**Six-axis arc welding robot with wire feeder and torch**

**Who needs it and why**
- Fabrication shops that weld frames and machine parts in small batches on two-station positioners.
- We are a specialist maker and sell through dealers. They install the robot and service it on site with ordinary tools.
- Volume: 300 a year.

**What it must do**
- Carry 15 kg at the tool face, torch included, with its centre of mass up to 150 mm in front and 100 mm off axis.
- Weld with the torch pointing straight down on seams 500 to 1,000 mm above the floor, out to 1,450 mm from the robot's vertical axis.
- Swing half a turn between stations in 1.5 s, arm stretched and loaded.
- Repeat a position within ±0.15 mm.
- Feed 1.2 mm wire at 20 m/min, and carry 550 A at full duty, at up to 113 V.

**What it must fit**
- Tool face: ISO 9409-1-50-4-M6.
- Existing floor plates: eight M16 anchors on a 424 mm circle, and two opposite 12 mm pins on a 444 mm circle, midway between anchors.
- Our control cabinet: 400 V, 4 kW average.
- Complete robot at most 310 kg, for customers' floors and lifting gear.

**Safety and surroundings**
- ISO 10218-1. If control fails at full speed, the three main axes must still come to a mechanical stop.
- Weld spatter and clamps all round: motor and encoder leads must be protected where they cross the main joints.

**Service**
- A dealer exchanges the wrist without taking any other gear unit apart.
- Axis positions survive four years without mains power. The battery is changed from outside.

**Cost**
- Works cost: at most €25,000, without cabinet and power source.
- Tooling: at most €250,000 in all, written off over five years.

# The design

**Reaching over the positioner**

The seam height sets the proportions. Torch and wire reach 520 mm from the wrist centre, so a vertical torch on a 1,000 mm seam puts the wrist centre at 1,520 mm. I choose a shoulder 250 mm out from axis 1, a 750 mm lower arm, and a forearm of 700 mm with a 210 mm offset. Shoulder to wrist is then at most 750 + √(700² + 210²) = 1,481 mm. With the shoulder 1,020 mm above the floor, the wrist reaches 250 + √(1,481² − 500²) = 1,644 mm. The torch hangs 145 mm beside the tool axis; set sideways, it hardly changes this reach. A low base with the shoulder at 570 mm would then give 1,386 mm and miss the 1,450, so the pedestal is tall. The 210 mm offset carries the neck over the elbow motor.

A single lower arm on one side leaves a straight way for the harness and needs one casting. A fork would be stiffer, but adds a second arm and bearing. I accept more sideways give: about 0.8 mm per kN at the elbow, an estimate to be tested.

**What the joints have to hold**

With the arm level I estimate 31 kg at 0.35 m, 52 kg at 0.75 m, 15 kg at 1.35 m and the payload at 1.73 m. That makes 96 kg m, or about 940 N m on axis 2. Its cycloidal reducer is rated 1,380 N m at 121:1. Lifting at 184°/s takes 940 × 3.21 = 3.0 kW, or 3.8 kW with 80% efficiency. The cabinet's 4 kW is an average, and a lift fills only part of a cycle, so I leave out a balancer and its bearings. The average over all axes has still to be worked out. Axis 3 has the same layout one size smaller, at 740 N m.

Stretched out, the same masses give about 160 kg m² round axis 1. At 2,940 N m peak it reaches 184°/s in 0.17 s, and half a turn takes about 1.15 s. A 33-tooth pinion, a 107-tooth gear and a 36.75:1 reducer give 119:1, so the motor turns at 3,650 rpm of its 4,000.

At the wrist, 15 kg acts at √(250² + 100²) = 269 mm, which is 40 N m on axis 4 or 5 and 15 N m on axis 6. The drives are rated 70, 51 and 33 N m, which leaves room for the wrist's own weight. Three identical 1.9 N m motors drive strain wave reducers of 50:1. The motor of axis 5 could give 1.9 × 50 = 95 N m before losses, so there the reducer is the limit. Cycloidal and strain wave units are also my answer to ±0.15 mm; plain gear trains would need their backlash adjusted.

**Three motors behind the elbow**

Putting motors 5 and 6 at the wrist would move 6.2 kg outward by 0.88 m, adding 53 N m to axes 2 and 3, and would send four leads through axis 4. I put all three behind the elbow. A tube drives axis 4; two shafts inside it drive axes 5 and 6 through bevel gears and toothed belts.

For the dealer, the long shafts are located in the wrist alone. Their keyed rear ends slide in wheels that have bearings of their own, with 1.5 mm to spare. Six M6 screws release the wrist, and it draws out with its shafts. The bore they leave is open to the gearbox grease, so the forearm must point upward during the exchange.

**Leads through the middle**

Cables outside the joints would be cheaper, but spatter and clamps reach them. Axis 1 therefore has its motor 140 mm off centre and a 60 mm bore for twelve leads. Axes 2 and 3 have hollow-shaft motors with a guard tube on the reducer's slow output, 42 mm inside, for eight. Ties on both sides of each joint make the leads twist instead of pulling on their plugs. On axis 1 they twist 170° over 474 mm, or 359° a metre. The cable is rated for 360, so there is no margin; a longer way between the ties, or a cable rated for more, must provide one before release.

The welding hoses and the feeder's control cable stay outside, where they can be changed. The feeder sits on the elbow: from the floor, wire would have to be pushed the whole length of the arm. The price is a tight arc in the torch cable, about 120 mm in radius by estimate, which makes that cable a wearing part.

Four geared rollers at 260 rpm grip the wire on a diameter of 29.4 mm and feed π × 0.0294 × 260 = 24 m/min. The drive plate is live, so laminate posts and rails, a laminate motor flange and a laminate pinion keep the current off the robot. The torch has a laminate body and mounting flange. A 150 mm² lead brings 550 A at 3.7 A/mm², and water runs along the torch's copper tube.

**Stopping without control**

Axis 1 has a steel dog and block with polyurethane buffers. The drive's peak puts 2,940 / 0.224 = 13 kN on them. In a crash the arm brings ½ × 160 × 3.21², about 800 J, and the mild steel dog bends before the block.

Axis 2 has about 900 J to lose and little room. A rubber buffer 16 mm across and 40 mm long would have to take over 100 J/cm³, far beyond rubber. So a steel key in the arm carries thimbles of mild steel that fold once and are replaced. Axis 3 has smaller ones.

**Castings and covers for 300 a year**

The tooling limit rules out die casting for the large cored links. Turret, lower arm, elbow, forearm and wrist are sand cast in A356, mostly with 1.5° draft and 3 mm of stock on machined faces. I estimate about 70 kg for the five; iron, at 2.6 times the density, would add some 110 kg and break the mass limit. The pedestal doesn't move, so it is ductile iron with 6.5 mm walls.

Six covers are PC-ABS, moulded in plain two-plate tools. Brackets and feeder sheets are cut by laser, and shafts, gears and cartridges are turned, hobbed or milled. Motors, reducers, bevel gears, belts, bearings and torch cable are bought.

Spigots centre the reducers in the links, and friction carries the torque. The shoulder's fourteen M10 screws, at 49.5 kN each, hold 14 × 49,500 × 0.15 × 0.068 = 7.1 kN m against 3.45 kN m peak. Tilting loads and settling of the aluminium under the washers use part of that reserve: each washer presses with 49,500 / 159 = 310 MPa, and A356 yields at about 200 even when hardened. Wider washers or a lower preload must be worked out before release. The faces must stay bare and free of grease.

**Building it and looking after it**

The pedestal hangs in a turn-over stand with its foot open. The turret is built on a bench, lowered on and screwed from below; the lower arm follows. Elbow, forearm and wrist are finished on their own bench and hung on the arm. Then the harness is drawn in from the base, covers and feeder go on, and the torch comes last. Robot and pedestal ship and are anchored as one. Caps on the lower arm open the way to the hub screws.

**Check against the brief**

- Payload: met on static torque; the wrist needs 40 and 15 N m of its 51 and 33. Tilting loads on its bearings are to be tested.
- Seam reach: met by the arm, 1,644 mm at the worst height; whether the torch cable follows freely there is to be tested.
- Half turn: about 1.15 s calculated; to be tested.
- Repeatability: to be tested.
- Wire speed: met, 24 m/min at the motor's rated speed.
- 550 A at full duty and 113 V insulation: to be tested.
- Tool face and floor plate: met, with four M6 on 50 mm, eight M16 on 424 mm, and two 12 mm pin holes on 444 mm midway between anchors.
- Supply: 400 V met; average power to be tested on a real cycle.
- Mass: met on paper. My sum of the pieces is about 278 kg of the 310 allowed. The specification says 250 kg and must be corrected; the first robot must be weighed.
- Main-axis stops: provided; to be tested. ISO 10218-1: to be tested together with the cabinet.
- Protected leads: met at all three main joints for the six axis motors; the twist on axis 1 needs a life test. Missed for the feed motor, whose control cable runs outside with the hoses. Before release that cable must get a flexible, spatter-proof protective hose where it crosses the main joints, on its way to the supply coupling at the elbow. The hose's route, length, ties and tightest bend over the full travel of axes 1 to 3 have to be worked out, and then tested for bending and twisting with the arm. The model doesn't have this hose: it shows the cable only from the coupling on, where it moves with the elbow.
- Wrist exchange: met, with the forearm raised.
- Ordinary tools: a 5 mm hex key fits the wrist's screws and a 24 mm spanner the anchors; for the other service jobs the tools have still to be listed.
- Battery: met on paper; 8.5 Ah / 0.2 mA is 4.8 years, and its cap opens from outside.
- Works cost and tooling: not costed; both need a full costing against €25,000 and €250,000. Sand patterns, plain moulds and three equal wrist motors serve them.

Some limits remain in software: the controller must keep the feeder off the turret and the torch off the wrist, and end the travel of axes 4 to 6, at ±179°, ±135° and ±300°. The brief asks for mechanical stops on the three main axes only.

design.py (build123d, millimetres) builds the pieces and their assembly, and ends with product, the parts list, where each made piece names the folder of its shop programs. Its other words: bodies: what moves as one, the first standing still; joins: how the copies of a body hold; joints: a tree, each at 0 in the pose drawn; stops: copies that meet at the end of a range; couples: gears, screws, belts and cables; followers: pushed along until they touch; springs: their two ends; cables: drawn only; order: each copy with the way it comes from, and how far; show: about six seconds of the product at work; stands: false if it is held, hung or bolted down; mounted: what a wall, door or bench holds; yearly: how many are made in a year; spec: the ratings, loads, sizes and flows of such a product; drives: what moves each axis; tools: tool points with their payload. Part 1 of 6:

FILE: design.py
"""Six-axis arc welding robot on its high base, with wire feeder and torch.

Every link has a frame of its own: x forward along the link, y toward the side of the lower arm, z up.
Castings and covers are built in the frame of their link, round pieces about their own z.
"""
import math
from bisect import bisect
from functools import cache
from itertools import accumulate, pairwise
from typing import NamedTuple

from build123d import *


# ---------------------------------------------------------------- axes
SHOULDER_X, SHOULDER_Z = 250, 1020  # axis 2, from axis 1 and above the floor
ARM_LENGTH = 750  # axis 2 to axis 3
FOREARM_Z = 210  # axis 3 to axis 4
FOREARM_LENGTH = 700  # axis 3 to the wrist centre
FLANGE_X = 100  # wrist centre to the tool flange
POSE = {"axis 1": -78, "axis 2": 29, "axis 3": 6, "axis 4": 9, "axis 5": 60, "axis 6": -27}  # from each axis' zero
TRAVEL = {"axis 1": (-170, 170), "axis 2": (-90, 125), "axis 3": (-210, 80), "axis 4": (-179, 179), "axis 5": (-135, 135), "axis 6": (-300, 300)}

TURRET = Rot(0, 0, 180)
BASE = TURRET * Rot(0, 0, -POSE["axis 1"])
SHOULDER = TURRET * Pos(SHOULDER_X, 0, SHOULDER_Z)
ARM = SHOULDER * Rot(0, POSE["axis 2"] - 90, 0)
ELBOW = ARM * Pos(ARM_LENGTH, 0, 0) * Rot(0, POSE["axis 3"] + 90, 0)
NECK = ELBOW * Pos(0, 0, FOREARM_Z)
FOREARM = NECK * Rot(POSE["axis 4"], 0, 0)
WRIST = FOREARM * Pos(FOREARM_LENGTH, 0, 0)
SWING = WRIST * Rot(0, POSE["axis 5"], 0)
TOOL = SWING * Rot(POSE["axis 6"], 0, 0)

# ---------------------------------------------------------------- shop standards
DRAFT = 1.5  # on the walls of sand castings
MOULD_DRAFT = 1.5  # on the walls and bosses of the covers
STOCK = 3  # left on cast faces that are machined
LEAD_IN = 0.5  # chamfer on seats, spigots and shaft ends
PRESS, SHAFT_PRESS, TUBE_PRESS = 0.01, 0.014, 0.02  # m5, on a shaft that takes a bearing or a gear: of 10, of 20, of 36 and more
HUB_SLIP, DRIVE_FIT = 0.03, 0.02  # on the bore of a hub that slides on, and on a spigot that is pressed in to carry torque
SLIP, WIDE_SLIP, MILLED_SLIP = 0.04, 0.08, 0.12  # off a spigot that slides into its seat: up to 100, over 100, and where both are milled
PITCH = {3: 0.5, 4: 0.7, 5: 0.8, 6: 1, 8: 1.25, 10: 1.5, 12: 1.75, 16: 2}
CLEARANCE = {3: 3.4, 4: 4.5, 5: 5.5, 6: 6.6, 8: 9, 10: 11, 12: 13.5, 16: 17.5}
CAP_HEAD = {3: 5.5, 4: 7, 5: 8.5, 6: 10, 8: 13, 10: 16, 12: 18}  # ISO 4762
COUNTERBORE = {3: 6.5, 4: 8.5, 5: 9.5, 6: 11, 8: 15, 10: 18, 12: 20}
KEY = {3: (3, 1.8, 1.4), 4: (4, 2.5, 1.8), 5: (5, 3, 2.3), 8: (7, 4, 3.3)}  # DIN 6885 by width: height, depth in the shaft, in the hub
BACKLASH = 0.08  # off each gear's teeth
CORD, CORD_GROOVE = 1.5, (2.1, 1.2)  # O-rings, and the width and depth of their grooves
UP, DOWN = (Align.CENTER, Align.CENTER, Align.MIN), (Align.CENTER, Align.CENTER, Align.MAX)
MIDDLE = ((0, 0),)


class Bolts(NamedTuple):
    """A pattern of screws: the thread, and the places on the face that they enter."""
    m: int
    spots: tuple


def polar(radius, degrees):
    return radius * math.cos(math.radians(degrees)), radius * math.sin(math.radians(degrees))


def bolt_circle(m, pcd, count, start=None):
    start = 180 / count if start is None else start
    return Bolts(m, tuple(polar(pcd / 2, start + k * 360 / count) for k in range(count)))


def on_x(x, y=0, z=0, way=1):
    """A face across X that looks along way; its own x is the link's y."""
    return Plane((x, y, z), x_dir=(0, 1, 0), z_dir=(way, 0, 0)).location


def on_y(y, x=0, z=0, way=1):
    """A face across Y that looks along way; its own x is the link's x."""
    return Plane((x, y, z), x_dir=(1, 0, 0), z_dir=(0, way, 0)).location


def on_z(z, x=0, y=0, way=1):
    return Plane((x, y, z), x_dir=(1, 0, 0), z_dir=(0, 0, way)).location


# ---------------------------------------------------------------- features, used inside a BuildPart
def outline(corners, at=Location()):
    """A sketch through corners (u, v) or (u, v, radius), on the face at."""
    with BuildSketch() as sketch:
        Polygon(*[c[:2] for c in corners], align=None)
        for u, v, radius in (c for c in corners if len(c) == 3):
            fillet(sketch.vertices().sort_by_distance((u, v, 0))[0], radius)
    face = sketch.face()
    return at * (face if face.normal_at().Z > 0 else -face)


def mirrored(half):
    """The corners of an outline that is symmetric about u, from those on its +v side."""
    return [*half, *((c[0], -c[1], *c[2:]) for c in reversed(half) if c[1])]


def oblong(length, width, radius, u=0, v=0):
    return [(u + a * length / 2, v + b * width / 2, radius) for a, b in ((-1, -1), (1, -1), (1, 1), (-1, 1))]


def hexagon(flats, at=Location()):
    return outline([polar(flats / math.sqrt(3), 60 * k) for k in range(6)], at)


def lozenge(d, u, other_d, other_u, at=Location()):
    """A sketch round two circles on the u axis; the first lies further along it."""
    lean = 90 + math.degrees(math.asin((d - other_d) / 2 / (u - other_u)))
    (a, b), (c, e) = polar(d / 2, lean), polar(other_d / 2, lean)
    with BuildSketch() as sketch:
        with BuildLine():
            front = ThreePointArc((u + a, -b), (u + d / 2, 0), (u + a, b))
            rear = ThreePointArc((other_u + c, e), (other_u - other_d / 2, 0), (other_u + c, -e))
            Line(front @ 1, rear @ 0)
            Line(rear @ 1, front @ 0)
        make_face()
    return at * sketch.face()


def strip(path, thickness, radius):
    """The corners of a section of bent sheet that lies to the left of path."""
    points = [Vector(p) for p in path]
    normals = [Vector(0, 0, 1).cross(b - a).normalized() for a, b in pairwise(points)]
    right, left = [], []
    for point, a, b in zip(points, normals[:1] + normals, normals + normals[-1:]):
        other, turn = point + (a + b) * (thickness / (1 + a.dot(b))), a.cross(b).Z
        right.append((point.X, point.Y, *[radius + thickness * (turn > 0)] * (abs(turn) > 1e-6)))
        left.append((other.X, other.Y, *[radius + thickness * (turn < 0)] * (abs(turn) > 1e-6)))
    return right + left[::-1]


def chamfered(profile, edge):
    """A half section with its square outer corners broken."""
    turn = sum(a[0] * b[1] - a[1] * b[0] for a, b in zip(profile, profile[1:] + profile[:1]))
    out = []
    for before, here, after in zip(profile[-1:] + profile[:-1], profile, profile[1:] + profile[:1]):
        a, b = Vector(before[:2]) - Vector(here[:2]), Vector(after[:2]) - Vector(here[:2])
        if len(here) == 2 and here[0] and abs(a.dot(b)) < 1e-9 and b.cross(a).Z * turn > 0 and min(a.length, b.length) > 2.5 * edge:
            out += [tuple(Vector(here) + side.normalized() * edge)[:2] for side in (a, b)]
        else:
            out.append(here)
    return out


def turned(profile, at=Location(), edge=0, mode=Mode.ADD):
    """Revolves a half section of (diameter, z) corners about the z of at."""
    half = [(c[0] / 2, *c[1:]) for c in profile]
    section = outline(chamfered(half, edge) if edge else half, at * Plane.XZ.location)
    return revolve(section, Axis(at), mode=mode)


def rod(*steps, bore=0):
    """The half section of a stepped round piece from (diameter, z from, z to) steps."""
    return [(bore, steps[0][1]), *(p for d, a, b in steps for p in ((d, a), (d, b))), (bore, steps[-1][2])]


def boss(at, d, height, spots=MIDDLE, mode=Mode.ADD):
    with Locations(*(at * Pos(s) for s in spots)):
        Cylinder(d / 2, height, align=UP, mode=mode)


def drafted_boss(at, d, height, spots, mode=Mode.ADD):
    """A moulded boss or recess that widens along z."""
    with Locations(*(at * Pos(s) for s in spots)):
        Cone(d / 2, d / 2 + height * math.tan(math.radians(MOULD_DRAFT)), height, align=UP, mode=mode)


def drill(at, d, depth, spots=MIDDLE):
    with Locations(*(at * Pos(s) for s in spots)):
        Cylinder(d / 2, depth, align=DOWN, mode=Mode.SUBTRACT)


def seat(at, d, depth):
    """A bored seat with its lead-in."""
    turned([(0, 0), (d + 2 * LEAD_IN, 0), (d, -LEAD_IN), (d, -depth), (0, -depth)], at, mode=Mode.SUBTRACT)


def tap(at, bolts, depth):
    drill(at, bolts.m, depth, bolts.spots)


def clear(at, bolts, depth, sunk=0):
    """Clearance holes, counterbored by sunk."""
    drill(at, CLEARANCE[bolts.m], depth, bolts.spots)
    if sunk:
        drill(at, COUNTERBORE[bolts.m], sunk, bolts.spots)


def flute_spots(d, count, cutter, depth):
    return bolt_circle(0, d + cutter - 2 * depth, count).spots


def flutes(at, d, count, cutter, depth, length):
    """Grip flutes round a nut of diameter d."""
    boss(at, cutter, length, flute_spots(d, count, cutter, depth), Mode.SUBTRACT)


def key_place(d, z, width):
    """The floor of a key's slot, on the +x side of a shaft along z."""
    return Plane((d / 2 - KEY[width][1], 0, z), x_dir=(0, 0, 1), z_dir=(1, 0, 0)).location


def key(d, z, width, length, mode=Mode.SUBTRACT):
    """A key's slot in a shaft, or the key of a bought shaft."""
    extrude(lozenge(width, (length - width) / 2, width, (width - length) / 2, key_place(d, z, width)), amount=KEY[width][0], mode=mode)


def keyway(d, width, low, high):
    with Locations((0, 0, low)):
        Box(d / 2 + KEY[width][2], width, high - low, align=(Align.MIN, Align.CENTER, Align.MIN), mode=Mode.SUBTRACT)


def flank(module, teeth):
    """(radius, half angle) of a 20 degree involute tooth from its root to its tip."""
    pitch = module * teeth / 2
    base, root, tip = pitch * math.cos(math.radians(20)), pitch - 1.25 * module, pitch + module
    roll = lambda r: math.sqrt(max((r / base) ** 2 - 1, 0))
    involute = lambda r: roll(r) - math.atan(roll(r))
    half = lambda r: math.degrees((math.pi * module / 2 - BACKLASH) / 2 / pitch + involute(pitch) - involute(r))
    return [(r, half(r)) for r in sorted({root, max(base, root), pitch, tip})]


def toothed(module, teeth, at):
    """A spur gear's outline, with a tooth on its x axis."""
    side, step, edges = flank(module, teeth), 360 / teeth, []
    for k in range(teeth):
        up, down = ([polar(r, k * step + way * a) for r, a in side] for way in (-1, 1))
        for points in (up, down):
            edges += [Edge.make_three_point_arc(*points[-3:]), *(Edge.make_line(*points[:2]) for _ in points[3:])]
        edges += [Edge.make_three_point_arc(up[-1], polar(side[-1][0], k * step), down[-1]),
                  Edge.make_three_point_arc(down[0], polar(side[0][0], (k + 0.5) * step), polar(side[0][0], (k + 1) * step - side[0][1]))]
    return at * Face(Wire(edges))


def meshed(at, teeth, mate, mate_teeth):
    """The place at, turned about its z until its teeth stand in the gaps of its mate."""
    def toward(a, b):
        point = (a.inverse() * b * Pos(0, 0, 10)).position
        return math.degrees(math.atan2(point.Y, point.X))
    return at * Rot(0, 0, toward(at, mate) - (0.5 - toward(mate, at) * mate_teeth / 360 % 1) * 360 / teeth)


def inset(corners, by):
    """An outline whose sides are moved inward."""
    points = [Vector(c[:2]) for c in corners]
    turn = math.copysign(1, sum(a.cross(b).Z for a, b in zip(points, points[1:] + points[:1])))
    out = []
    for before, here, after, corner in zip(points[-1:] + points[:-1], points, points[1:] + points[:1], corners):
        a, b = (Vector(0, 0, turn).cross(side).normalized() for side in (here - before, after - here))
        moved = here + (a + b) * (by / (1 + a.dot(b)))
        out.append((moved.X, moved.Y, *(max(r - by * turn * math.copysign(1, a.cross(b).Z), 1) for r in corner[2:])))
    return out


def slab(corners, near, far=None, draft=DRAFT, y=0):
    """A side outline (x, z) drawn out from the parting at y to near and far, with draft both ways."""
    levels = sorted({-(near if far is None else far), 0, near})
    wires = [outline(inset(corners, abs(k) * math.tan(math.radians(draft))), on_y(y + k, way=-1)).outer_wire() for k in levels]
    return Solid.make_loft(wires, ruled=True)


def oval(at, low, high, middle, half, full_low, full_high):
    """A section from low to high along u and half wide, widest at middle. Fullness 2 is an ellipse, 5 nearly square.
    Both halves lean in from the parting by the draft."""
    edges = []
    for end, full, side in ((low, full_low, 1), (high, full_high, 1), (high, full_high, -1), (low, full_low, -1)):
        handle = (8 * 2 ** (-1 / full) - 4) / 3
        start, finish = Vector(end, 0), Vector(middle, side * half)
        corner = Vector(end - math.copysign(half * math.tan(math.radians(DRAFT)), end - middle), side * half)
        edges.append(Edge.make_bezier(start, start + (corner - start) * handle, finish + (corner - finish) * handle, finish))
    return at * Wire(edges)


def eased(rows, count=20):
    """Rows at even steps, with the corners between the given ones cut, so that a loft flows and doesn't bulge."""
    if len(rows) == 2:
        return rows
    between = lambda a, b, t: tuple(u + (v - u) * t for u, v in zip(a, b))
    for _ in range(2):
        rows = [rows[0], *[between(a, b, t) for a, b in zip(rows, rows[1:]) for t in (0.25, 0.75)][1:-1], rows[-1]]
    run = [0, *accumulate(math.dist(a[:5], b[:5]) for a, b in zip(rows, rows[1:]))]
    steps = [(bisect(run, s) - 1, s) for s in (run[-1] * k / count for k in range(count))]
    return [*(between(rows[i], rows[i + 1], (s - run[i]) / (run[i + 1] - run[i])) for i, s in steps), rows[-1]]


def loft_x(rows):
    """A smooth body along X through rows (x, z low, z high, z widest, half width, fullness below, above)."""
    return Solid.make_loft([oval(Plane((x, 0, 0), x_dir=(0, 0, 1), z_dir=(1, 0, 0)).location, *row) for x, *row in eased(rows)])


def loft_z(rows, ruled=False):
    """A body along Z through rows (z, x rear, x front, x widest, half width, fullness behind, in front)."""
    return Solid.make_loft([oval(on_z(z), *row) for z, *row in rows], ruled)


def moulding(body, room):
    with BuildPart() as shell:
        add(body)
        add(room, mode=Mode.SUBTRACT)
    return shell.part


def thinned(rows, wall, low=None, high=None):
    """The rows of the room inside a lofted body."""
    return [(at, a + (low or wall), b - (high or wall), middle, half - wall, *full) for at, a, b, middle, half, *full in rows]


# ================================================================ standard parts
HEX_KEY = {3: 2.5, 4: 3, 5: 4, 6: 5, 8: 6, 10: 8, 12: 10}
BUTTON_HEAD = {3: (5.7, 1.65), 4: (7.6, 2.2), 5: (9.5, 2.75), 6: (10.5, 3.3), 8: (14, 4.4), 10: (17.5, 5.5)}  # ISO 7380
HEX_HEAD = {16: (24, 10)}  # ISO 4017
NUT = {4: (7, 5), 6: (10, 7), 8: (13, 4), 12: (18, 6), 25: (32, 6), 32: (41, 6), 40: (50, 7)}  # M4 and M6 with a nylon insert, the others thin
WASHER = {5: (10, 5.3, 1), 6: (12, 6.4, 1.6), 10: (20, 10.5, 2), 16: (30, 17, 3)}  # ISO 7089
SERRATED_WASHER, WIDE_WASHER = (11, 6.4, 0.7), (18, 6.4, 1.6)  # DIN 6798 A, pressed flat; ISO 7093
HARD_WASHER = {10: (18, 10.5, 1.6), 12: (20, 13, 2)}  # ISO 7092; they keep the heads of the carriers' screws from sinking into the aluminium
# The bearings are of clearance C4. Only the inner rings are tight, which leaves a third of it or more; the outer rings lie in seats of their own size, J6,
# or, where one bearing alone locates a shaft or a wheel, in a seat that leaves room for retaining compound.
BEARING_6900, BEARING_6801, BEARING_6803, BEARING_6804 = (10, 22, 6), (12, 21, 5), (17, 26, 5), (20, 32, 7)
BEARING_6807, BEARING_6808, BEARING_6714 = (35, 47, 7), (40, 52, 7), (70, 85, 7)
SEAT_6900, SEAT_6714 = (bearing[1:] for bearing in (BEARING_6900, BEARING_6714))
TUBE_FLOAT = 1  # reducer 4 locates the drive tube, so its rear bearing stands clear of the seat's floor
SEAT_6808 = BEARING_6808[1], BEARING_6808[2] + TUBE_FLOAT
SEAT_6803, SEAT_6804, SEAT_6807 = ((d + HUB_SLIP, width) for _, d, width in (BEARING_6803, BEARING_6804, BEARING_6807))
CIRCLIP = {10: (9.6, 1, 1.8, 3.3, 1.5)}  # DIN 471 by shaft: groove, thickness, width, lug, plier hole
DOWEL = {5: 12, 6: 12}  # ISO 2338: the length by diameter; half of it stands in each piece
DIAMOND_HEAD, DIAMOND_SHANK = (12, 18, 2.5, 6), (6, 9)  # DIN 6321 C: the head's diameter, length, lands and lead-in; the shank's diameter and length
PORT, PORT_PLUG = (10, 1), 8  # DIN 906: the thread of a grease port, and the length of its taper plug
SMALL_PORT, SMALL_PORT_L, GREASE_WAY_D = 6, 10, 4.5


@cache
def make_screw(standard, m, length):
    with BuildPart() as screw:
        if standard == "ISO4017":
            extrude(hexagon(HEX_HEAD[m][0]), amount=HEX_HEAD[m][1])
            boss(on_z(-length), m, length)
        elif standard == "ISO7380":
            d, high = BUTTON_HEAD[m]
            turned([(0, -length), (m, -length), (m, 0), (d, 0), (d, 0.15 * high), (0.66 * d, high, 0.3 * d), (0, high)])
            extrude(hexagon(0.6 * m, on_z(high)), amount=-0.7 * high, mode=Mode.SUBTRACT)
        elif standard in ("ISO4026", "ROD"):
            turned(rod((m, -length, 0)), edge=0.1 * m)
            if standard == "ISO4026":
                extrude(hexagon(m / 2), amount=-m / 2, mode=Mode.SUBTRACT)
        else:
            turned(rod((m, -length, 0), (CAP_HEAD[m], 0, m)), edge=0.06 * m)
            extrude(hexagon(HEX_KEY[m], on_z(m)), amount=-m / 2, mode=Mode.SUBTRACT)
    return screw.part


def sunk_head(at, m):
    """A socket screw in its counterbore, as a part of a bought unit."""
    turned([(0, 2), (COUNTERBORE[m], 2), (COUNTERBORE[m], -m), (CAP_HEAD[m], -m), (CAP_HEAD[m], -0.5), (0, -0.5)], at, mode=Mode.SUBTRACT)
    extrude(hexagon(HEX_KEY[m], at), amount=-m / 2 - 0.5, mode=Mode.SUBTRACT)


@cache
def make_anchor(m, length):
    """A floor anchor, drawn only down to the floor"""
    return make_screw("ISO4017", m, length)


@cache
def make_shoulder_screw(d, length, m, thread, head, high):
    """ISO 7379, with the end of its shoulder at z = 0."""
    with BuildPart() as screw:
        turned(rod((m, -thread, 0), (d - 0.03, 0, length), (head, length, length + high)), edge=0.3)
        extrude(hexagon(d / 2, on_z(length + high)), amount=-high / 2, mode=Mode.SUBTRACT)
    return screw.part


@cache
def make_nut(m):
    with BuildPart() as nut:
        extrude(hexagon(NUT[m][0]), amount=NUT[m][1])
        boss(on_z(0), m, NUT[m][1], mode=Mode.SUBTRACT)
    return nut.part


@cache
def make_sleeve(d, bore, length, edge=0):
    """A washer, bearing ring or clinch standoff, or the room of a coil spring."""
    with BuildPart() as sleeve:
        turned(rod((d, 0, length), bore=bore), edge=edge)
    return sleeve.part


def make_washer(m):
    return make_sleeve(*WASHER[m])


@cache
def make_pin(d, length):
    """A dowel, or a clinch stud."""
    with BuildPart() as pin:
        turned(rod((d, 0, length)), edge=0.1 * d)
    return pin.part


@cache
def make_diamond_pin():
    """A flattened locating pin, with its shoulder at z = 0. Its two lands bear along y, and it has play along x."""
    (d, length, land, lead), (shank, sunk) = DIAMOND_HEAD, DIAMOND_SHANK
    waist, tight = land / 2 + d / 2 * math.tan(math.radians(30)), shank + SHAFT_PRESS  # the shank is n6
    with BuildPart() as pin:
        turned([(0, -sunk), (tight, -sunk), (tight, 0), (d, 0), (d, length - lead), (d - lead / 2, length), (0, length)], edge=LEAD_IN)
        extrude(outline(mirrored([(waist, 0), (land / 2, d / 2), (0, d), (-land / 2, d / 2), (-waist, 0)])), amount=length, both=True, mode=Mode.INTERSECT)
    return pin.part


def dowel_holes(face, dowels, deeper=0):
    drill(face, dowels.m, (DIAMOND_HEAD[1] if dowels.m == DIAMOND_HEAD[0] else DOWEL[dowels.m] / 2) + 1.5 + deeper, dowels.spots)


def dowel(place, d):
    return place * Pos(0, 0, -DOWEL[d] / 2) * make_pin(d, DOWEL[d])


@cache
def make_circlip(d):
    groove, t, wide, lug, hole = CIRCLIP[d]
    r, gap = groove / 2, 1.2 * (1 + d / 10)
    with BuildPart() as clip:
        with BuildSketch():
            with Locations((0, 0.2 * wide)):
                Circle(r + 0.8 * wide)
            with Locations((0, -0.6 * r)):
                Rectangle(gap + 4 * hole, r + lug, align=(Align.CENTER, Align.MAX))
            Circle(r + lug, mode=Mode.INTERSECT)
            Circle(r, mode=Mode.SUBTRACT)
            Rectangle(gap, r + 2 * lug, align=(Align.CENTER, Align.MAX), mode=Mode.SUBTRACT)
            with GridLocations(gap + 2 * hole, 0, 2, 1), Locations((0, -math.sqrt((r + lug - hole) ** 2 - (gap / 2 + hole) ** 2))):
                Circle(hole / 2, mode=Mode.SUBTRACT)
        extrude(amount=t)
    return clip.part


def circlip_groove(at, d):
    """For a circlip that stands on the face at."""
    turned(rod((d + 1, 0, CIRCLIP[d][1] + 0.1), bore=CIRCLIP[d][0]), at, mode=Mode.SUBTRACT)


def make_port_plug():
    """Its taper is left out"""
    return make_screw("ISO4026", PORT[0], PORT_PLUG)


def small_port(at, depth):
    """A grease way behind a plug of M6."""
    turned(rod((GREASE_WAY_D, -depth, -SMALL_PORT_L), (SMALL_PORT, -SMALL_PORT_L, 0)), at, mode=Mode.SUBTRACT)


THUMB_HEAD, THUMB_COLLAR = (20, 4), (10, 7.5)  # DIN 464, M5


@cache
def make_thumb_screw(m, length):
    (d, t), (collar, high) = THUMB_HEAD, THUMB_COLLAR
    with BuildPart() as screw:
        turned(rod((m, -length, 0), (collar, 0, high), (d, high, high + t)), edge=0.4)
    return screw.part


def race(bearing):
    """The outside of its inner ring."""
    bore, d, _ = bearing
    return bore + round(0.32 * (d - bore), 1)


def make_inner_ring(bearing):
    bore, _, width = bearing
    return make_sleeve(race(bearing), bore, width, 0.3)


def make_outer_ring(bearing):
    _, d, width = bearing
    return make_sleeve(d, race(bearing) + 0.6, width, 0.3)


def make_locating_ring(bearing, inner):
    """Of a bearing that alone holds its wheel. The inner ring carries the row of balls, which runs in the outer ring's groove"""
    with BuildPart() as ring:
        add((make_inner_ring if inner else make_outer_ring)(bearing))
        with Locations((0, 0, bearing[2] / 2)):
            Torus(race(bearing) / 2, bearing[2] / 4 + (0 if inner else 0.05), mode=Mode.ADD if inner else Mode.SUBTRACT)
    return ring.part


@cache
def make_key(width, length):
    with BuildPart() as piece:
        extrude(lozenge(width, (length - width) / 2, width, (width - length) / 2), amount=KEY[width][0])
    return piece.part


@cache
def make_o_ring(bore):
    with BuildPart() as ring:
        Torus((bore + CORD) / 2, CORD / 2)
    return ring.part


def slipped(d):
    return d - (SLIP if d <= 100 else WIDE_SLIP)


def o_ring_groove(face, d):
    """In a flange that looks along the z of face, round its spigot of diameter d."""
    turned(rod((d + 2 * CORD_GROOVE[0], -CORD_GROOVE[1], 0), bore=d), face, mode=Mode.SUBTRACT)


def o_ring(face, d):
    return face * Pos(0, 0, CORD / 2 - CORD_GROOVE[1]) * make_o_ring(d)


@cache
def make_shaft_seal(bore, d, width):
    """DIN 3760 type A, open to the grease at z = 0; its lip is drawn as moulded, under the shaft's size."""
    at = lambda share: bore + share * (d - bore)
    with BuildPart() as seal:
        turned([(d, 0), (d, width), (at(0.05), width), (at(0.1), 0.6 * width), (bore - 0.5, 0.25 * width), (at(0.25), 0.1 * width), (at(0.3), 0.8 * width), (at(0.8), 0.8 * width), (at(0.8), 0)])
    return seal.part


BASE_BUFFER = 25, 10, 6, 10  # diameter and height; thread and length of its stud


@cache
def make_base_buffer():
    d, high, m, stud = BASE_BUFFER
    with BuildPart() as piece:
        turned([(0, -stud), (m, -stud), (m, 0), (d, 0), (d, high, 2), (0, high)])
    return piece.part


def make_grommet(hole, cable):
    with BuildPart() as grommet:
        turned(rod((hole + 0.2, -10, 0), (hole + 4, 0, 2), bore=cable), edge=LEAD_IN)
    return grommet.part


class Lug(NamedTuple):
    """A crimped ring terminal: the hole, width and thickness of its palm, its length overall, and the diameter, bore and length of its barrel."""
    hole: float
    wide: float
    t: float
    length: float
    tube: float
    bore: float
    barrel: float

    @property
    def mouth(self):
        return self.length - self.wide / 2, 0, self.tube / 2


EARTH_LUG, CURRENT_LUG = Lug(6.4, 10, 1.7, 23, 5.5, 3.8, 8), Lug(10.5, 31, 4.5, 74, 21, 16.5, 30)  # for 6 and 150 mm2


def make_lug(size):
    hole, wide, t, _, tube, bore, barrel = size
    end = size.mouth[0]
    with BuildPart() as lug:
        with BuildSketch():
            Circle(wide / 2)
            with Locations((wide / 4, 0)):
                Rectangle(wide / 2 + 0.2, wide)
            Circle(hole / 2, mode=Mode.SUBTRACT)
        extrude(amount=t)
        with BuildSketch(Plane.YZ.offset(wide / 2)):  # the flat palm opens into the tube
            with Locations((0, t / 2)):
                RectangleRounded(wide, t, 0.2 * t)
        with BuildSketch(Plane.YZ.offset(end - barrel)):
            with Locations((0, tube / 2)):
                RectangleRounded(tube, tube, tube / 2 - 0.02)  # as good as round
        loft()
        boss(on_x(end - barrel, z=tube / 2), tube, barrel)
        drill(on_x(end, z=tube / 2), bore, barrel)
    return lug.part


class Socket(NamedTuple):
    """A round panel socket: the thread through the panel, its collar, and the thread that takes the plug."""
    m: int
    pitch: float
    tail: float
    collar: float
    nose: float
    reach: float
    bore: float


POWER_SOCKET, SIGNAL_SOCKET = Socket(40, 1.5, 18, 50, 44, 26, 34), Socket(25, 1.5, 14, 32, 28, 18, 20)
COUPLING = Socket(8, 1.25, 16, 13, 8, 22, 5)
COLLAR_T = 4


@cache
def make_socket(socket):
    with BuildPart() as body:
        turned(rod((socket.m, -socket.tail, 0), (socket.collar, 0, COLLAR_T), (socket.nose, COLLAR_T, socket.reach)), edge=LEAD_IN)
        drill(on_z(socket.reach), socket.bore, socket.reach + socket.tail if socket is COUPLING else socket.reach - COLLAR_T)
    return body.part


# ================================================================ harness ties
# The harness is strapped to a bracket on both sides of axes 1, 2 and 3, so that it twists between the ties and no plug takes its weight.
BASE_BUNDLE_R, ARM_BUNDLE_R = 20.4, 14.4  # twelve leads, and eight
TIE_WIDTH, TIE_T, TIE_Z = 7.6, 1.6, 12
TONGUE, TONGUE_T, TIE_BRACKET = (20, 7, 17), 3, (46, 40, 24)  # the tongue's width, and where it starts and ends; the bracket's length, width and height
TIE_SCREWS, TIE_THREAD = Bolts(6, ((37, -12), (37, 12))), 13  # from the face that the leads lie on


def tie_screws(radius):
    """From the middle of a bundle."""
    return Bolts(TIE_SCREWS.m, tuple((u + radius, v) for u, v in TIE_SCREWS.spots))


@cache
def make_tie_bracket():
    (length, width, height), (tongue, low, high) = TIE_BRACKET, TONGUE
    with BuildPart() as bracket:
        extrude(outline(strip([(0, height), (0, 0), (length, 0)], TONGUE_T, TONGUE_T), on_y(0, way=-1)), amount=tongue / 2 + 3, both=True)
        extrude(outline(oblong(length - 22, width, 4, length / 2 + 11)), amount=TONGUE_T)
        with Locations(*((0, side * (tongue / 2 + 3), low) for side in (-1, 1))):
            Box(4 * TONGUE_T, 6, high - low, align=UP, mode=Mode.SUBTRACT)
        clear(on_z(TONGUE_T), TIE_SCREWS, TONGUE_T)
    return bracket.part


@cache
def make_harness_tie(radius):
    """Drawn tight round a bundle along z, and round the tongue on its +x side."""
    back, half = radius + TONGUE_T, TONGUE[0] / 2
    leave = math.degrees(math.atan2(half, back) + math.acos(radius / math.hypot(back, half)))
    with BuildSketch() as inside:
        with BuildLine():
            wrap = ThreePointArc(polar(radius, leave), (-radius, 0), polar(radius, -leave))
            Polyline(wrap @ 1, (back, -half), (back, half), wrap @ 0)
        make_face()
    with BuildPart() as tie:
        extrude(offset(inside.sketch, TIE_T, mode=Mode.PRIVATE), amount=TIE_WIDTH / 2, both=True)
        with Locations((-radius - 3, 0)):
            Box(6, 9, TIE_WIDTH + 2)
        extrude(inside.sketch, amount=TIE_WIDTH, both=True, mode=Mode.SUBTRACT)
    return tie.part


# ================================================================ servo motors, each with brake and absolute encoder
PLUG_GRIP, PLUG_END = 8, 38  # a motor plug's nut over its socket, and its length beyond


class Servo(NamedTuple):
    """The flange face is z = 0 and the shaft points to +z."""
    square: float
    length: float
    flange: float
    pilot: float
    bolts: Bolts
    shaft: float
    reach: float
    bore: float
    key: tuple  # middle, width, length
    sockets: tuple  # mouth and thread of the power socket, M23, then of the encoder's, M17: neither takes the other's plug
    shoulder: float
    end_screw: Bolts = None


def side_sockets(z, way):
    return tuple((Plane((82, y, z), x_dir=(1, 0, 0), z_dir=(0, 0, way)).location, m) for y, m in ((-18, 23), (18, 17)))


FLANGE_130, FLANGE_80 = bolt_circle(8, 145, 4), bolt_circle(6, 90, 4)  # IEC 60072
MOTOR_1 = Servo(130, 186, 12, 110, FLANGE_130, 24, 47, 0, (33, 8, 22), side_sockets(-146, 1), 30, Bolts(8, MIDDLE))
MOTOR_2 = Servo(130, 198, 12, 110, FLANGE_130, 60, 46, 50, (22, 8, 28), side_sockets(-153, -1), 60)  # hollow shaft
MOTOR_3 = MOTOR_2._replace(length=165, sockets=side_sockets(-120, -1))
WRIST_MOTOR = Servo(80, 140, 8, 70, FLANGE_80, 14, 35, 0, (25, 5, 14),
                    tuple((Plane((-12, y, -155), x_dir=(0, 0, -1), z_dir=(-1, 0, 0)).location, m) for y, m in ((-14, 23), (16, 17))), 20, Bolts(5, MIDDLE))
PILOT_H, SHAFT_SHOULDER, END_SHIELD_T, ENCODER_CAP = 3, 4, 12, (74, 25)
END_SHIELD_LOBE, END_SHIELD_SCREWS = 8, Bolts(5, tuple((u, v) for u in (-57, 57) for v in (-35, 35)))
END_GAP, END_WASHER_T, END_THREAD = 0.5, 3, 16  # a screw in the shaft's end draws each pinion against the shoulder


REAR_THREAD, REAR_GAP = 12, 1  # a hollow motor carries a tie bracket; its shaft and the guard tube end short of it
# Beyond its key a hollow shaft has a nose with an O-ring, which keeps the reducer's grease out of the cable way
SHAFT_NOSE, NOSE_RING, NOSE_RING_Z = (56, 8), 53, 42.5


def motor_rear(motor):
    return on_z(-motor.length, way=-1) * Rot(0, 0, 180 if motor is MOTOR_2 else 90)


def motor_section(motor, z, corner=2):
    """Square, with the corners cleared for the flange screws."""
    half, notch = motor.square / 2, motor.bolts.spots[0][0] - COUNTERBORE[motor.bolts.m] / 2 - 1
    quarter = [(half, notch, corner), (notch, notch, motor.bolts.m), (notch, half, corner)]
    return outline([(*tuple(Vector(u, v).rotate(Axis.Z, 90 * k))[:2], r) for k in range(4) for u, v, r in quarter], on_z(z))


@cache
def make_motor(motor):
    with BuildPart() as case:
        extrude(outline(oblong(motor.square, motor.square, motor.square / 8)), amount=-motor.flange)
        extrude(motor_section(motor, -motor.flange, END_SHIELD_LOBE if motor is MOTOR_1 else 2), amount=motor.flange - motor.length)
        turned(rod((slipped(motor.pilot), 0, PILOT_H)), edge=LEAD_IN)
        for mouth, m in motor.sockets:
            turned(rod((m + 3, -34, -10), (m, -10, 0)), mouth)
            boss(mouth * on_x(0, z=-22, way=-1), m - 1, 20)
        o_ring_groove(on_z(0), slipped(motor.pilot))
        clear(on_z(0), motor.bolts, motor.flange)
        drill(on_z(PILOT_H), motor.shoulder + 0.2, PILOT_H + (motor.length if motor.bore else 60))
        if motor.bore:
            tap(motor_rear(motor), tie_screws(ARM_BUNDLE_R), REAR_THREAD)
    return case.part


@cache
def make_motor_shaft(motor):
    with BuildPart() as shaft:
        if motor.bore:
            (nose, length), (wide, deep) = SHAFT_NOSE, CORD_GROOVE
            turned(rod((motor.shaft, REAR_GAP - motor.length, motor.reach - length), (nose - SLIP, motor.reach - length, motor.reach), bore=motor.bore), edge=LEAD_IN)
            turned(rod((nose, NOSE_RING_Z - wide / 2, NOSE_RING_Z + wide / 2), bore=nose - 2 * deep), mode=Mode.SUBTRACT)
        else:
            turned(rod((motor.shoulder, -59.8, SHAFT_SHOULDER), (motor.shaft, SHAFT_SHOULDER, motor.reach)), edge=LEAD_IN)
            tap(on_z(motor.reach), motor.end_screw, END_THREAD)
        key(motor.shaft, *motor.key, Mode.ADD)
    return shaft.part


@cache
def end_washer(motor):
    with BuildPart() as washer:
        boss(on_z(0), motor.shaft + 8, END_WASHER_T)
        clear(on_z(END_WASHER_T), motor.end_screw, END_WASHER_T)
    return washer.part


def make_base_pinion_washer():
    return end_washer(MOTOR_1)


def make_pinion_washer():
    return end_washer(WRIST_MOTOR)


def make_encoder_end():
    """The grey end shield of motor 1, with the encoder's cap."""
    low, (d, high) = -MOTOR_1.length - END_SHIELD_T, ENCODER_CAP
    with BuildPart() as end:
        extrude(motor_section(MOTOR_1, low, END_SHIELD_LOBE), amount=END_SHIELD_T)
        turned([(0, low), (d + 2, low), (d, low - high, 4), (d - 16, low - high), (d - 18, low - high + 1), (0, low - high + 1)])
        for spot in END_SHIELD_SCREWS.spots:
            sunk_head(on_z(low, *spot, -1), END_SHIELD_SCREWS.m)
    return end.part


@cache
def make_motor_plug(m):
    with BuildPart() as plug:
        turned(rod((m + 4, -PLUG_GRIP, 8), (m + 1, 8, 28), (m - 5, 28, PLUG_END)), edge=LEAD_IN)
        drill(on_z(-PLUG_GRIP, way=-1), m, PLUG_GRIP)
    return plug.part


# ================================================================ reducers, each with its output bearing
class Reducer(NamedTuple):
    """Half sections of case, output and input. The output face is z = 0, and the input lies toward +z."""
    case: list
    output: list
    input: list
    d: float  # the spigot
    seat: float  # the face that bears on the housing
    heads: float  # the face under the screw heads
    case_bolts: Bolts
    output_d: float
    output_bolts: Bolts
    thread: float
    dowels: Bolts  # they clock the link on the output


GUARD_SEAT, GUARD_SEAT_L = 47, 20  # the cable tube's seat in the carriers of axes 2 and 3
INPUT_BORE = 31.2  # how far a hollow input takes the keyed part of its motor's shaft
BASE_GREASE_HOLE, BASE_GREASE_TURN = (6, 62), 240  # through the carrier of axis 1: its diameter and its radius; its side of the base
BASE_GREASE_SPOT = polar(BASE_GREASE_HOLE[1], BASE_GREASE_TURN)
HOLLOW_INPUT_D, GREASE_WINDOWS = 72, bolt_circle(12, 124, 6)  # the back of a cycloidal reducer is open to its grease room


def hub_dowels(pcd):
    """The carrier's spigot centres a main link. One diamond pin clocks it: pressed into the link with its lands across the radius, it slides into the carrier."""
    return bolt_circle(DIAMOND_HEAD[0], pcd, 1, 0)


def cycloidal(carrier, d, flange, heads, seat, length, reach, case_bolts, output_bolts):
    """A two-stage cycloidal reducer whose hollow input slides onto the motor's keyed shaft."""
    wall, bore, step, room, way = length - 14, MOTOR_2.shaft + HUB_SLIP, reach - INPUT_BORE, HOLLOW_INPUT_D + 0.4, MOTOR_2.bore
    nose, floor = SHAFT_NOSE[0], step - SHAFT_NOSE[1]
    return Reducer([*rod((slipped(d), 7, heads), (flange, heads, seat), (slipped(d), seat, length), bore=carrier + 0.4)[:-1], (room, length), (room, wall), (carrier + 0.4, wall)],
                   [(GUARD_SEAT, 0), (slipped(carrier), 0), (slipped(carrier), wall - 0.2), (room, wall - 0.2), (room, 30), (way - 1, 30), (way - 1, GUARD_SEAT_L), (GUARD_SEAT, GUARD_SEAT_L)],
                   [(way, 30.2), (HOLLOW_INPUT_D, 30.2), (HOLLOW_INPUT_D, reach), (bore, reach), (bore, step), (nose + 1.2, step), (nose, step - 1.6), (nose, floor), (way, floor)],
                   d, seat, heads, case_bolts, carrier, output_bolts, 22, hub_dowels(2 * math.hypot(*output_bolts.spots[0])))


REDUCER_1 = Reducer([*rod((slipped(224), 4, 22), (270, 22, 46), (slipped(224), 46, 74), bore=190.4)[:-1], (96.2, 74), (96.2, 64), (190.4, 64)],
                    [(72, 0), (slipped(190), 0), (slipped(190), 63.8), (106.4, 63.8), (106.4, 44), (72, 44)],
                    rod((106, 44.2, 63.8), (96 - SLIP, 63.8, 94), bore=74), 224, 46, 22, bolt_circle(10, 248, 14), 190, bolt_circle(12, 150, 12), 22, hub_dowels(150))
REDUCER_2 = cycloidal(176, 202, 240, 26, 50, 88, 101, bolt_circle(10, 221, 12), bolt_circle(10, 136, 14))
REDUCER_3 = cycloidal(136, 160, 190, 24, 44, 72, 84, bolt_circle(8, 175, 12), bolt_circle(10, 100, 10))
REDUCER_4 = Reducer([(97.4, 5), (110, 5), (110, 14), (147, 14), (147, 25), (slipped(115), 25), (slipped(115), 57.5), (50.4, 57.5), (50.4, 20.2), (97.4, 20.2)],
                    rod((97 - SLIP, 0, 20), bore=38), rod((50, 20.4, 64.5), bore=36), 115, 25, 14, bolt_circle(5, 132, 12), 97, bolt_circle(5, 72, 12), 14, Bolts(5, ((36, 0),)))
REDUCER_5 = Reducer([(70.4, 4), (86 - SLIP, 4), (86 - SLIP, 17), (107, 17), (107, 25), (70, 25), (70, 33), (14.4, 33), (14.4, 17.2), (70.4, 17.2)],
                    rod((70 - SLIP, 0, 17)), rod((14, 17.4, 34), (10 + PRESS, 34, 50)), 86, 17, 25, bolt_circle(4, 98, 8), 70, Bolts(5, bolt_circle(5, 57, 8).spots[1:-1]), 14,
                    Bolts(5, ((-28.5, 0),)))
# The mitre gear slides onto the keyed input of reducer 6 and is set with retaining compound: no press bears on the wave generator.
REDUCER_6 = Reducer([(60.4, 3), (85, 3), (85, 39), (50 - SLIP, 39), (50 - SLIP, 43), (14.4, 43), (14.4, 16.2), (60.4, 16.2)],
                    rod((40 - SLIP, 0, 2.5), (60, 2.5, 16)), rod((14, 16.4, 62), (10 - HUB_SLIP, 62, 72)), 50, 39, 7.5, bolt_circle(4, 74, 8), 40, bolt_circle(5, 22, 6), 12, Bolts(6, ((-25, 0),)))
FLANGE_DOWEL_Z, ZERO_MARK_D = 2.5, 3  # the face of reducer 6 that has its dowel; the notches that stand in line at the zero of axis 6
CENTRE_GEAR_SCREWS = bolt_circle(5, 85, 6)
CENTRE_GEAR_THREAD, SHAFT_TIP = 12, 2  # a shaft stands so far out of its pulley, for the circlip


def reducer_faces(reducer):
    """The seat, looking at the housing, and the face under the screw heads."""
    way = 1 if reducer.seat > reducer.heads else -1
    return on_z(reducer.seat, way=way), on_z(reducer.heads, way=-way)


def input_end(reducer):
    return max(z for d, z in reducer.input)


def make_reducer_case(reducer):
    seat_face, heads = reducer_faces(reducer)
    with BuildPart() as case:
        turned(reducer.case, edge=LEAD_IN)
        o_ring_groove(seat_face, slipped(reducer.d))
        clear(heads, reducer.case_bolts, abs(reducer.seat - reducer.heads))
        boss(heads, COUNTERBORE[reducer.case_bolts.m], 5, reducer.case_bolts.spots, Mode.SUBTRACT)
        if reducer in (REDUCER_1, REDUCER_2, REDUCER_3):
            drill(on_z(max(z for _, z in reducer.case)), GREASE_WINDOWS.m, 14, GREASE_WINDOWS.spots)
        elif reducer is REDUCER_6:
            boss(on_y(0, z=reducer.case[0][1] - ZERO_MARK_D / 6) * Rot(0, -90, 0), ZERO_MARK_D, reducer.case[1][0] / 2, mode=Mode.SUBTRACT)
    return case.part


def make_reducer_output(reducer):
    with BuildPart() as output:
        turned(reducer.output, edge=LEAD_IN)
        tap(on_z(0, way=-1), reducer.output_bolts, reducer.thread)
        dowel_holes(on_z(FLANGE_DOWEL_Z * (reducer is REDUCER_6), way=-1), reducer.dowels)
        if reducer is REDUCER_1:
            boss(on_z(0, *BASE_GREASE_SPOT), BASE_GREASE_HOLE[0], max(z for _, z in reducer.output), mode=Mode.SUBTRACT)
    return output.part


def make_reducer_input(reducer):
    end = input_end(reducer)
    with BuildPart() as shaft:
        turned(reducer.input, edge=0.3)
        if reducer is REDUCER_1:
            tap(on_z(end), CENTRE_GEAR_SCREWS, CENTRE_GEAR_THREAD)
        elif reducer is REDUCER_4:
            keyway(reducer.input[0][0], 4, end - 15, end)
        elif reducer.input[0][0]:
            keyway(MOTOR_2.shaft, MOTOR_2.key[1], end - INPUT_BORE, end)
        elif reducer is REDUCER_5:
            key(10, end - SHAFT_TIP - 5, 3, 8, Mode.ADD)
            circlip_groove(on_z(end - SHAFT_TIP), 10)
        else:
            key(10, end - 5, 3, 8, Mode.ADD)
    return shaft.part


# ================================================================ pedestal
FOOT_D, FOOT_T = 484, 18
PEDESTAL_TOP, PEDESTAL_WALL = 572, 6.5
COLUMN_D = 346, 324  # at the foot, at the top
PEDESTAL_BORE, PEDESTAL_FLANGE_T = 224, 26
FLOOR_BOLTS, FLOOR_BOSS_D, FLOOR_BOSS_Z = bolt_circle(16, 424, 8), 42, 84
ANCHOR_Z = FLOOR_BOSS_Z + WASHER[FLOOR_BOLTS.m][2]
RIB_FOOT, RIB_TOP, RIB_Z, RIB_TURNS = (206, 52), (171, 15), 412, (45, 135, 225, 315)  # how far a rib stands out, and its half width
RIB_ROOM = (199, 44), (168, 12), 360
NAME_PAD, NAME_PAD_Z = (183, 44), 228
SOCKET_PAD, SOCKET_PAD_Z = (184, 54), 340
SOCKET_FACE, SOCKET_POCKET, SOCKET_WINDOW = on_x(-178, z=185, way=-1), (112, 280), (76, 240)  # v runs down the face
SOCKET_SCREWS = Bolts(5, tuple((u, v) for u in (-46, 46) for v in (-120, 0, 120)))
BOND_SCREW = Bolts(6, ((46, 53),))  # with a serrated washer, it earths the pedestal to the bare socket plate
PIN_R, PIN_TURNS, PIN_SEAT = 222, (45, 225), (28, 2)  # the width and depth of the seat that is cast round each hole
FOOT_PINS = Bolts(12, tuple(polar(PIN_R, turn) for turn in PIN_TURNS))  # reamed, for the pins that set it on its floor plate
SWITCH_TURN, SWITCH_R, SWITCH_Z, SWITCH_LENGTH = 45, 190, 605, 70
SWITCH_FLOOR_X, SWITCH_POCKET_Z, SWITCH_POCKET_SIZE = 150, 492, (72, 108)
SWITCH_POCKET = Rot(0, 0, SWITCH_TURN) * on_x(SWITCH_FLOOR_X, z=SWITCH_POCKET_Z)

SWITCH_SCREWS, SWITCH_LEAD_HOLE = Bolts(5, ((-11, 8), (11, 8))), (8, ((0, -30),))
STOP_X, STOP_Z, STOP_POCKET = -156, 542, (110, 90)
STOP_FACE, STOP_SCREWS = on_x(STOP_X, z=STOP_Z, way=-1), Bolts(12, tuple((u, v) for u in (-34, 34) for v in (-15, 15)))
RING_SCREWS = bolt_circle(12, 268, 8)
PEDESTAL_POCKETS = (SOCKET_FACE, SOCKET_POCKET), (SWITCH_POCKET, SWITCH_POCKET_SIZE), (STOP_FACE * Pos(0, -16), STOP_POCKET)
POCKET_R, STOP_THREAD = 9, 26


def upright_pad(foot, top, height, edge, low=FOOT_T - 1):
    """A rib or pad on the column's +x side, with bevelled edges."""
    sections = [outline(mirrored([(150, half + 8), (out - edge, half), (out, half - edge)]), on_z(z)).outer_wire() for (out, half), z in ((foot, low), (top, height))]
    return Solid.make_loft(sections, ruled=True)


@cache
def pedestal_body():
    with BuildPart() as body:
        turned([(0, -STOCK), (FOOT_D, -STOCK), (FOOT_D - 2, FOOT_T, 3), (COLUMN_D[0], FOOT_T, 5), (COLUMN_D[1], PEDESTAL_TOP + STOCK, 9), (0, PEDESTAL_TOP + STOCK)])
        add([*(Rot(0, 0, a) * upright_pad(RIB_FOOT, RIB_TOP, RIB_Z, 6) for a in RIB_TURNS),
             upright_pad(NAME_PAD, (NAME_PAD[0] - 10, NAME_PAD[1] - 5), NAME_PAD_Z, 3),
             Rot(0, 0, 180) * upright_pad((SOCKET_PAD[0] + 3, SOCKET_PAD[1] + 6), (SOCKET_PAD[0] - 3, SOCKET_PAD[1]), SOCKET_PAD_Z, 2)])
        with Locations(*(Pos(*s, FOOT_T - 1) for s in FLOOR_BOLTS.spots)):
            Cone(FLOOR_BOSS_D / 2 + 1, FLOOR_BOSS_D / 2 - 1, FLOOR_BOSS_Z - FOOT_T + 1, align=UP)
        (wide, deep), seats = PIN_SEAT, (Rot(0, 0, turn) * on_z(FOOT_T - PIN_SEAT[1]) for turn in PIN_TURNS)
        extrude([lozenge(wide, FOOT_D / 2, wide, PIN_R, at) for at in seats], amount=deep, taper=-15, mode=Mode.SUBTRACT)
    return body.part


@cache
def pedestal_room():
    """The core, with its two prints."""
    low, high, under = COLUMN_D[0] - 2 * PEDESTAL_WALL, COLUMN_D[1] - 2 * PEDESTAL_WALL, PEDESTAL_TOP - PEDESTAL_FLANGE_T
    neck, top = PEDESTAL_BORE - 2 * STOCK, PEDESTAL_TOP + STOCK
    with BuildPart() as room:
        turned([(0, -50), (low - 8, -50), (low, -STOCK), (high, under, 12), (neck, under), (neck, top), (neck - 8, top + 45), (0, top + 45)])
        add([Rot(0, 0, a) * upright_pad(*RIB_ROOM, 4, FOOT_T) for a in RIB_TURNS])
        with Locations(SWITCH_POCKET * Pos(0, 5, -12)):  # metal behind the pocket and the stop
            Box(SWITCH_POCKET_SIZE[0] + 16, SWITCH_POCKET_SIZE[1] + 26, 40, align=UP, mode=Mode.SUBTRACT)
        with Locations(STOP_FACE * Pos(0, -10, -STOP_THREAD)):
            Box(STOP_POCKET[0] - 12, STOP_POCKET[1] + 10, 40, align=UP, mode=Mode.SUBTRACT)
    return room.part


def make_pedestal():
    top = on_z(PEDESTAL_TOP)
    with BuildPart() as pedestal:
        add(pedestal_body())
        add(pedestal_room(), mode=Mode.SUBTRACT)
        drill(on_z(0), FOOT_D + 10, STOCK)
        boss(top, FOOT_D, STOCK, mode=Mode.SUBTRACT)
        seat(top, PEDESTAL_BORE, PEDESTAL_FLANGE_T)
        tap(top, RING_SCREWS, PEDESTAL_FLANGE_T)
        clear(on_z(FLOOR_BOSS_Z), FLOOR_BOLTS, FLOOR_BOSS_Z)
        for face, size in PEDESTAL_POCKETS:
            extrude(outline(oblong(*size, POCKET_R), face), amount=30, mode=Mode.SUBTRACT)
        extrude(outline(oblong(*SOCKET_WINDOW, POCKET_R), SOCKET_FACE), amount=-30, mode=Mode.SUBTRACT)
        tap(SOCKET_FACE, SOCKET_SCREWS, 12)
        tap(SWITCH_POCKET, SWITCH_SCREWS, 12)
        drill(SWITCH_POCKET, SWITCH_LEAD_HOLE[0], 12, SWITCH_LEAD_HOLE[1])
        tap(STOP_FACE, STOP_SCREWS, STOP_THREAD)
        tap(SOCKET_FACE, BOND_SCREW, 16)
        drill(on_z(FOOT_T), FOOT_PINS.m, FOOT_T, FOOT_PINS.spots)
    return pedestal.part


RING_TOP, RING_BORE = 622, 300
CARRIER_Z, RING_FLOOR, RING_UNDER, RING_SUNK = 596, 599, 567, 13
BASE_TUBE, BASE_TUBE_TOP, BASE_TUBE_FLANGE, BASE_TUBE_SCREWS = (70, 60), 745, (96, 5), bolt_circle(5, 83, 4)
# The lowest port of axis 1 leads through the ring, past an O-ring, into the carrier's grease hole
LOW_PORT_Z, LOW_PORT_L, PORT_THREAD, PORT_RING = 584, COLUMN_D[1] / 2 - BASE_GREASE_HOLE[1] + 4, 12, 8
LOW_PORT = Rot(0, 0, BASE_GREASE_TURN) * on_x(COLUMN_D[1] / 2, z=LOW_PORT_Z)


def grease_port(at, depth):
    """A grease way behind a taper plug."""
    turned(rod((PORT[0] - PORT[1], -depth, -PORT_THREAD), (PORT[0], -PORT_THREAD, 0)), at, mode=Mode.SUBTRACT)


def make_base_ring():
    with BuildPart() as ring:
        turned([(BASE_TUBE[0], RING_UNDER), (PEDESTAL_BORE - MILLED_SLIP, RING_UNDER), (PEDESTAL_BORE - MILLED_SLIP, PEDESTAL_TOP), (COLUMN_D[1], PEDESTAL_TOP), (COLUMN_D[1], RING_TOP),
                (RING_BORE, RING_TOP), (RING_BORE, RING_FLOOR), (REDUCER_1.output_d, RING_FLOOR), (REDUCER_1.output_d, CARRIER_Z), (BASE_TUBE[0], CARRIER_Z)], edge=LEAD_IN)
        clear(on_z(RING_FLOOR), RING_SCREWS, RING_FLOOR - PEDESTAL_TOP, RING_SUNK)
        clear(on_z(CARRIER_Z), REDUCER_1.output_bolts, CARRIER_Z - RING_UNDER)
        tap(on_z(RING_UNDER, way=-1), BASE_TUBE_SCREWS, 10)
        tap(on_z(RING_UNDER, way=-1), tie_screws(BASE_BUNDLE_R), 15)
        drill(on_z(CARRIER_Z), DIAMOND_SHANK[0], DIAMOND_SHANK[1] + 1.5, REDUCER_1.dowels.spots)
        o_ring_groove(on_z(RING_UNDER, way=-1), BASE_TUBE[0])
        grease_port(LOW_PORT, LOW_PORT_L)
        drill(on_z(CARRIER_Z, *BASE_GREASE_SPOT), BASE_GREASE_HOLE[0], CARRIER_Z - LOW_PORT_Z)
        drill(on_z(CARRIER_Z, *BASE_GREASE_SPOT), PORT_RING + 2 * CORD, CORD_GROOVE[1])
    return ring.part


def make_base_tube():
    """Guards the harness through axis 1, and is the running face of the seal."""
    (d, bore), (flange, t) = BASE_TUBE, BASE_TUBE_FLANGE
    with BuildPart() as tube:
        turned(rod((flange, 0, t), (d - SLIP, t, BASE_TUBE_TOP - RING_UNDER + t), bore=bore), edge=1)
        clear(on_z(t), BASE_TUBE_SCREWS, t)
    return tube.part


# the socket plate, with the cell and the board that keep the encoders alive
# The plate is zinc plated, and its seat in the pedestal is left bare, so that the earth has metal to bear on.
SOCKET_PLATE, SOCKET_PLATE_T = (108, 276), 3
POWER_SOCKET_V, SIGNAL_SOCKET_V, BOARD_V, CELL_V = 85, 28, -40, -97
EARTH_SCREW = Bolts(6, ((27, 53),))
CELL, CELL_HOLDER, CELL_CAP = (26.2, 50), Socket(32, 1.5, 46, 38, 32, 14, 27), (38, 14, 3)  # IEC R14, size C; the cap's diameter, height and lid
CELL_SPRING = 5  # the holder's contact spring, as fitted
BOARD, BOARD_T, BOARD_SCREWS = (66, 70), 1.6, Bolts(3, tuple((u, v) for u in (-29, 29) for v in (-31, 31)))
STANDOFF = 4.2, 3, 10
ENCODER_PLUGS, BOARD_INLET, PLUG_HEIGHT = tuple((u, v) for u in (-24, 24) for v in (-17, 0, 17)), (0, -27), 8
CELL_PLUG = 0, 26


def make_socket_plate():
    top = on_z(SOCKET_PLATE_T)
    with BuildPart() as plate:
        extrude(outline(oblong(*SOCKET_PLATE, POCKET_R)), amount=SOCKET_PLATE_T)
        clear(top, SOCKET_SCREWS, SOCKET_PLATE_T)
        clear(top, Bolts(EARTH_SCREW.m, EARTH_SCREW.spots + BOND_SCREW.spots), SOCKET_PLATE_T)
        for socket, v in ((POWER_SOCKET, POWER_SOCKET_V), (SIGNAL_SOCKET, SIGNAL_SOCKET_V), (CELL_HOLDER, CELL_V)):
            drill(top, socket.m + 0.5, SOCKET_PLATE_T, ((0, v),))
        drill(top * Pos(0, BOARD_V), STANDOFF[0], SOCKET_PLATE_T, BOARD_SCREWS.spots)
    return plate.part


def make_cell_holder():
    """A tube whose screw cap opens from outside, so that the cell is changed with the controller on."""
    with BuildPart() as holder:
        add(make_socket(CELL_HOLDER))
        drill(on_z(CELL_HOLDER.reach), CELL_HOLDER.bore, CELL[1] + CELL_SPRING)
        boss(on_z(CELL_HOLDER.reach - CELL[1] - CELL_SPRING), 10, CELL_SPRING)
    return holder.part


def make_cell_cap():
    (d, high, lid), top = CELL_CAP, CELL_HOLDER.reach
    with BuildPart() as cap:
        turned([(CELL_HOLDER.nose, top + lid - high + 2), (d, top + lid - high + 2), (d, top + lid, 2), (0, top + lid), (0, top), (CELL_HOLDER.nose, top)])
        flutes(on_z(top + lid - high), d, 10, 6, 1, high)
    return cap.part


def make_backup_cell():
    d, length = CELL
    with BuildPart() as cell:
        turned(rod((d, 0, length - 1.5), (7.5, length - 1.5, length)), edge=0.4)
    return cell.part


def make_battery_board():
    with BuildPart() as board:
        extrude(outline(oblong(*BOARD, 3)), amount=BOARD_T)
        drill(on_z(BOARD_T), 3.2, BOARD_T, BOARD_SCREWS.spots)
    return board.part


BRACKET_T, BRACKET_WIDTH, BRACKET_Z = 4, 36, 548
BRACKET_PATH = [(SWITCH_R + 14, BRACKET_Z + BRACKET_T), (SWITCH_FLOOR_X + 18, BRACKET_Z + BRACKET_T), (SWITCH_FLOOR_X, BRACKET_Z - 22), (SWITCH_FLOOR_X, SWITCH_POCKET_Z)]


def make_switch_bracket():
    with BuildPart() as bracket:
        extrude(outline(strip(BRACKET_PATH, BRACKET_T, BRACKET_T), on_y(0, way=-1)), amount=BRACKET_WIDTH / 2, both=True)
        clear(on_x(SWITCH_FLOOR_X + BRACKET_T, z=SWITCH_POCKET_Z), SWITCH_SCREWS, BRACKET_T)
        drill(on_z(BRACKET_Z + BRACKET_T, SWITCH_R), 12.5, BRACKET_T)
    return bracket.part


def make_reference_switch():
    with BuildPart() as switch:
        turned(rod((9, -SWITCH_LENGTH - 8, -SWITCH_LENGTH), (12, -SWITCH_LENGTH, 0)), edge=LEAD_IN)
    return switch.part


# The stop of axis 1 stands opposite its zero. The drive's peak puts 13 kN on it. In a crash the dog bends at 31 kN, and takes the 780 J of the
STOP_POST, STOP_BLOCK_T, STOP_FOOT = (-208, -240, 622), 24, (90, 54, 20)  # the post's inner and outer face and its top; the foot's width, height and thickness
STOP_BUFFER_AT = -224, 608


def stop_block_plan(z):
    (inner, outer, _), (wide, _, t) = STOP_POST, STOP_FOOT
    return outline(mirrored([(STOP_X, wide / 2, 2), (STOP_X - t, wide / 2, 2), (STOP_X - t, 16, 10.5), (inner, STOP_BLOCK_T / 2, 40), (outer, STOP_BLOCK_T / 2, 3)]), on_z(z))


def make_stop_block():
    (inner, _, top), (wide, high, t) = STOP_POST, STOP_FOOT
    with BuildPart() as block:
        extrude(stop_block_plan(STOP_Z - high / 2), amount=top - STOP_Z + high / 2)
        with Locations((inner, 0, STOP_Z + high / 2)):
            Box(wide, 2 * wide, top, align=(Align.MIN, Align.CENTER, Align.MIN), mode=Mode.SUBTRACT)
        clear(STOP_FACE * on_z(t), STOP_SCREWS, t)
        tap(on_y(STOP_BLOCK_T / 2, *STOP_BUFFER_AT), Bolts(BASE_BUFFER[2], MIDDLE), STOP_BLOCK_T)
    return block.part


# ================================================================ turret
TURRET_Z = 623
JOINT_FACE_Y, CARRIER_Y = 145, 151  # the faces of turret and elbow toward the lower arm, and those of their reducers
SKIRT = [(on_z(TURRET_Z - 6), -159, 165, 0, 165, 2, 2), (on_z(677), -238, 167, 0, 166, 2.7, 2), (on_z(742, 55) * Rot(0, -10.5, 0), -294, 80, -35, 137, 5, 3)]
STRUT = [(670, -100, 140, -20, 135, 5, 2.6), (700, -100, 163, -20, 135, 5, 3), (760, -100, 207, -20, 135, 5, 4), (820, -100, 265, -20, 136, 5, 5), (900, -100, 355, -20, 137, 5, 5)]
STRUT_SIDE = [(15, 680), (400, 680), (400, 897), (165, 897), (62, 744, 20), (15, 720)]
BAND = [(z, -229, 250, -20, 131, 4.6, 5) for z in (680, 990)]
BAND_SIDE = [(-270, 683), (100, 700), (230, 900), (120, 975), (50, 855, 120), (-2, 802, 25), (-270, 728)]
WALL = [(z, -225, 245, -20, 126, 4.6, 5) for z in (690, 1100)]
WALL_SIDE = [(-270, 700), (90, 710), (220, 900), (220, 1080), (0, 960), (-165, 822), (-270, 752)]
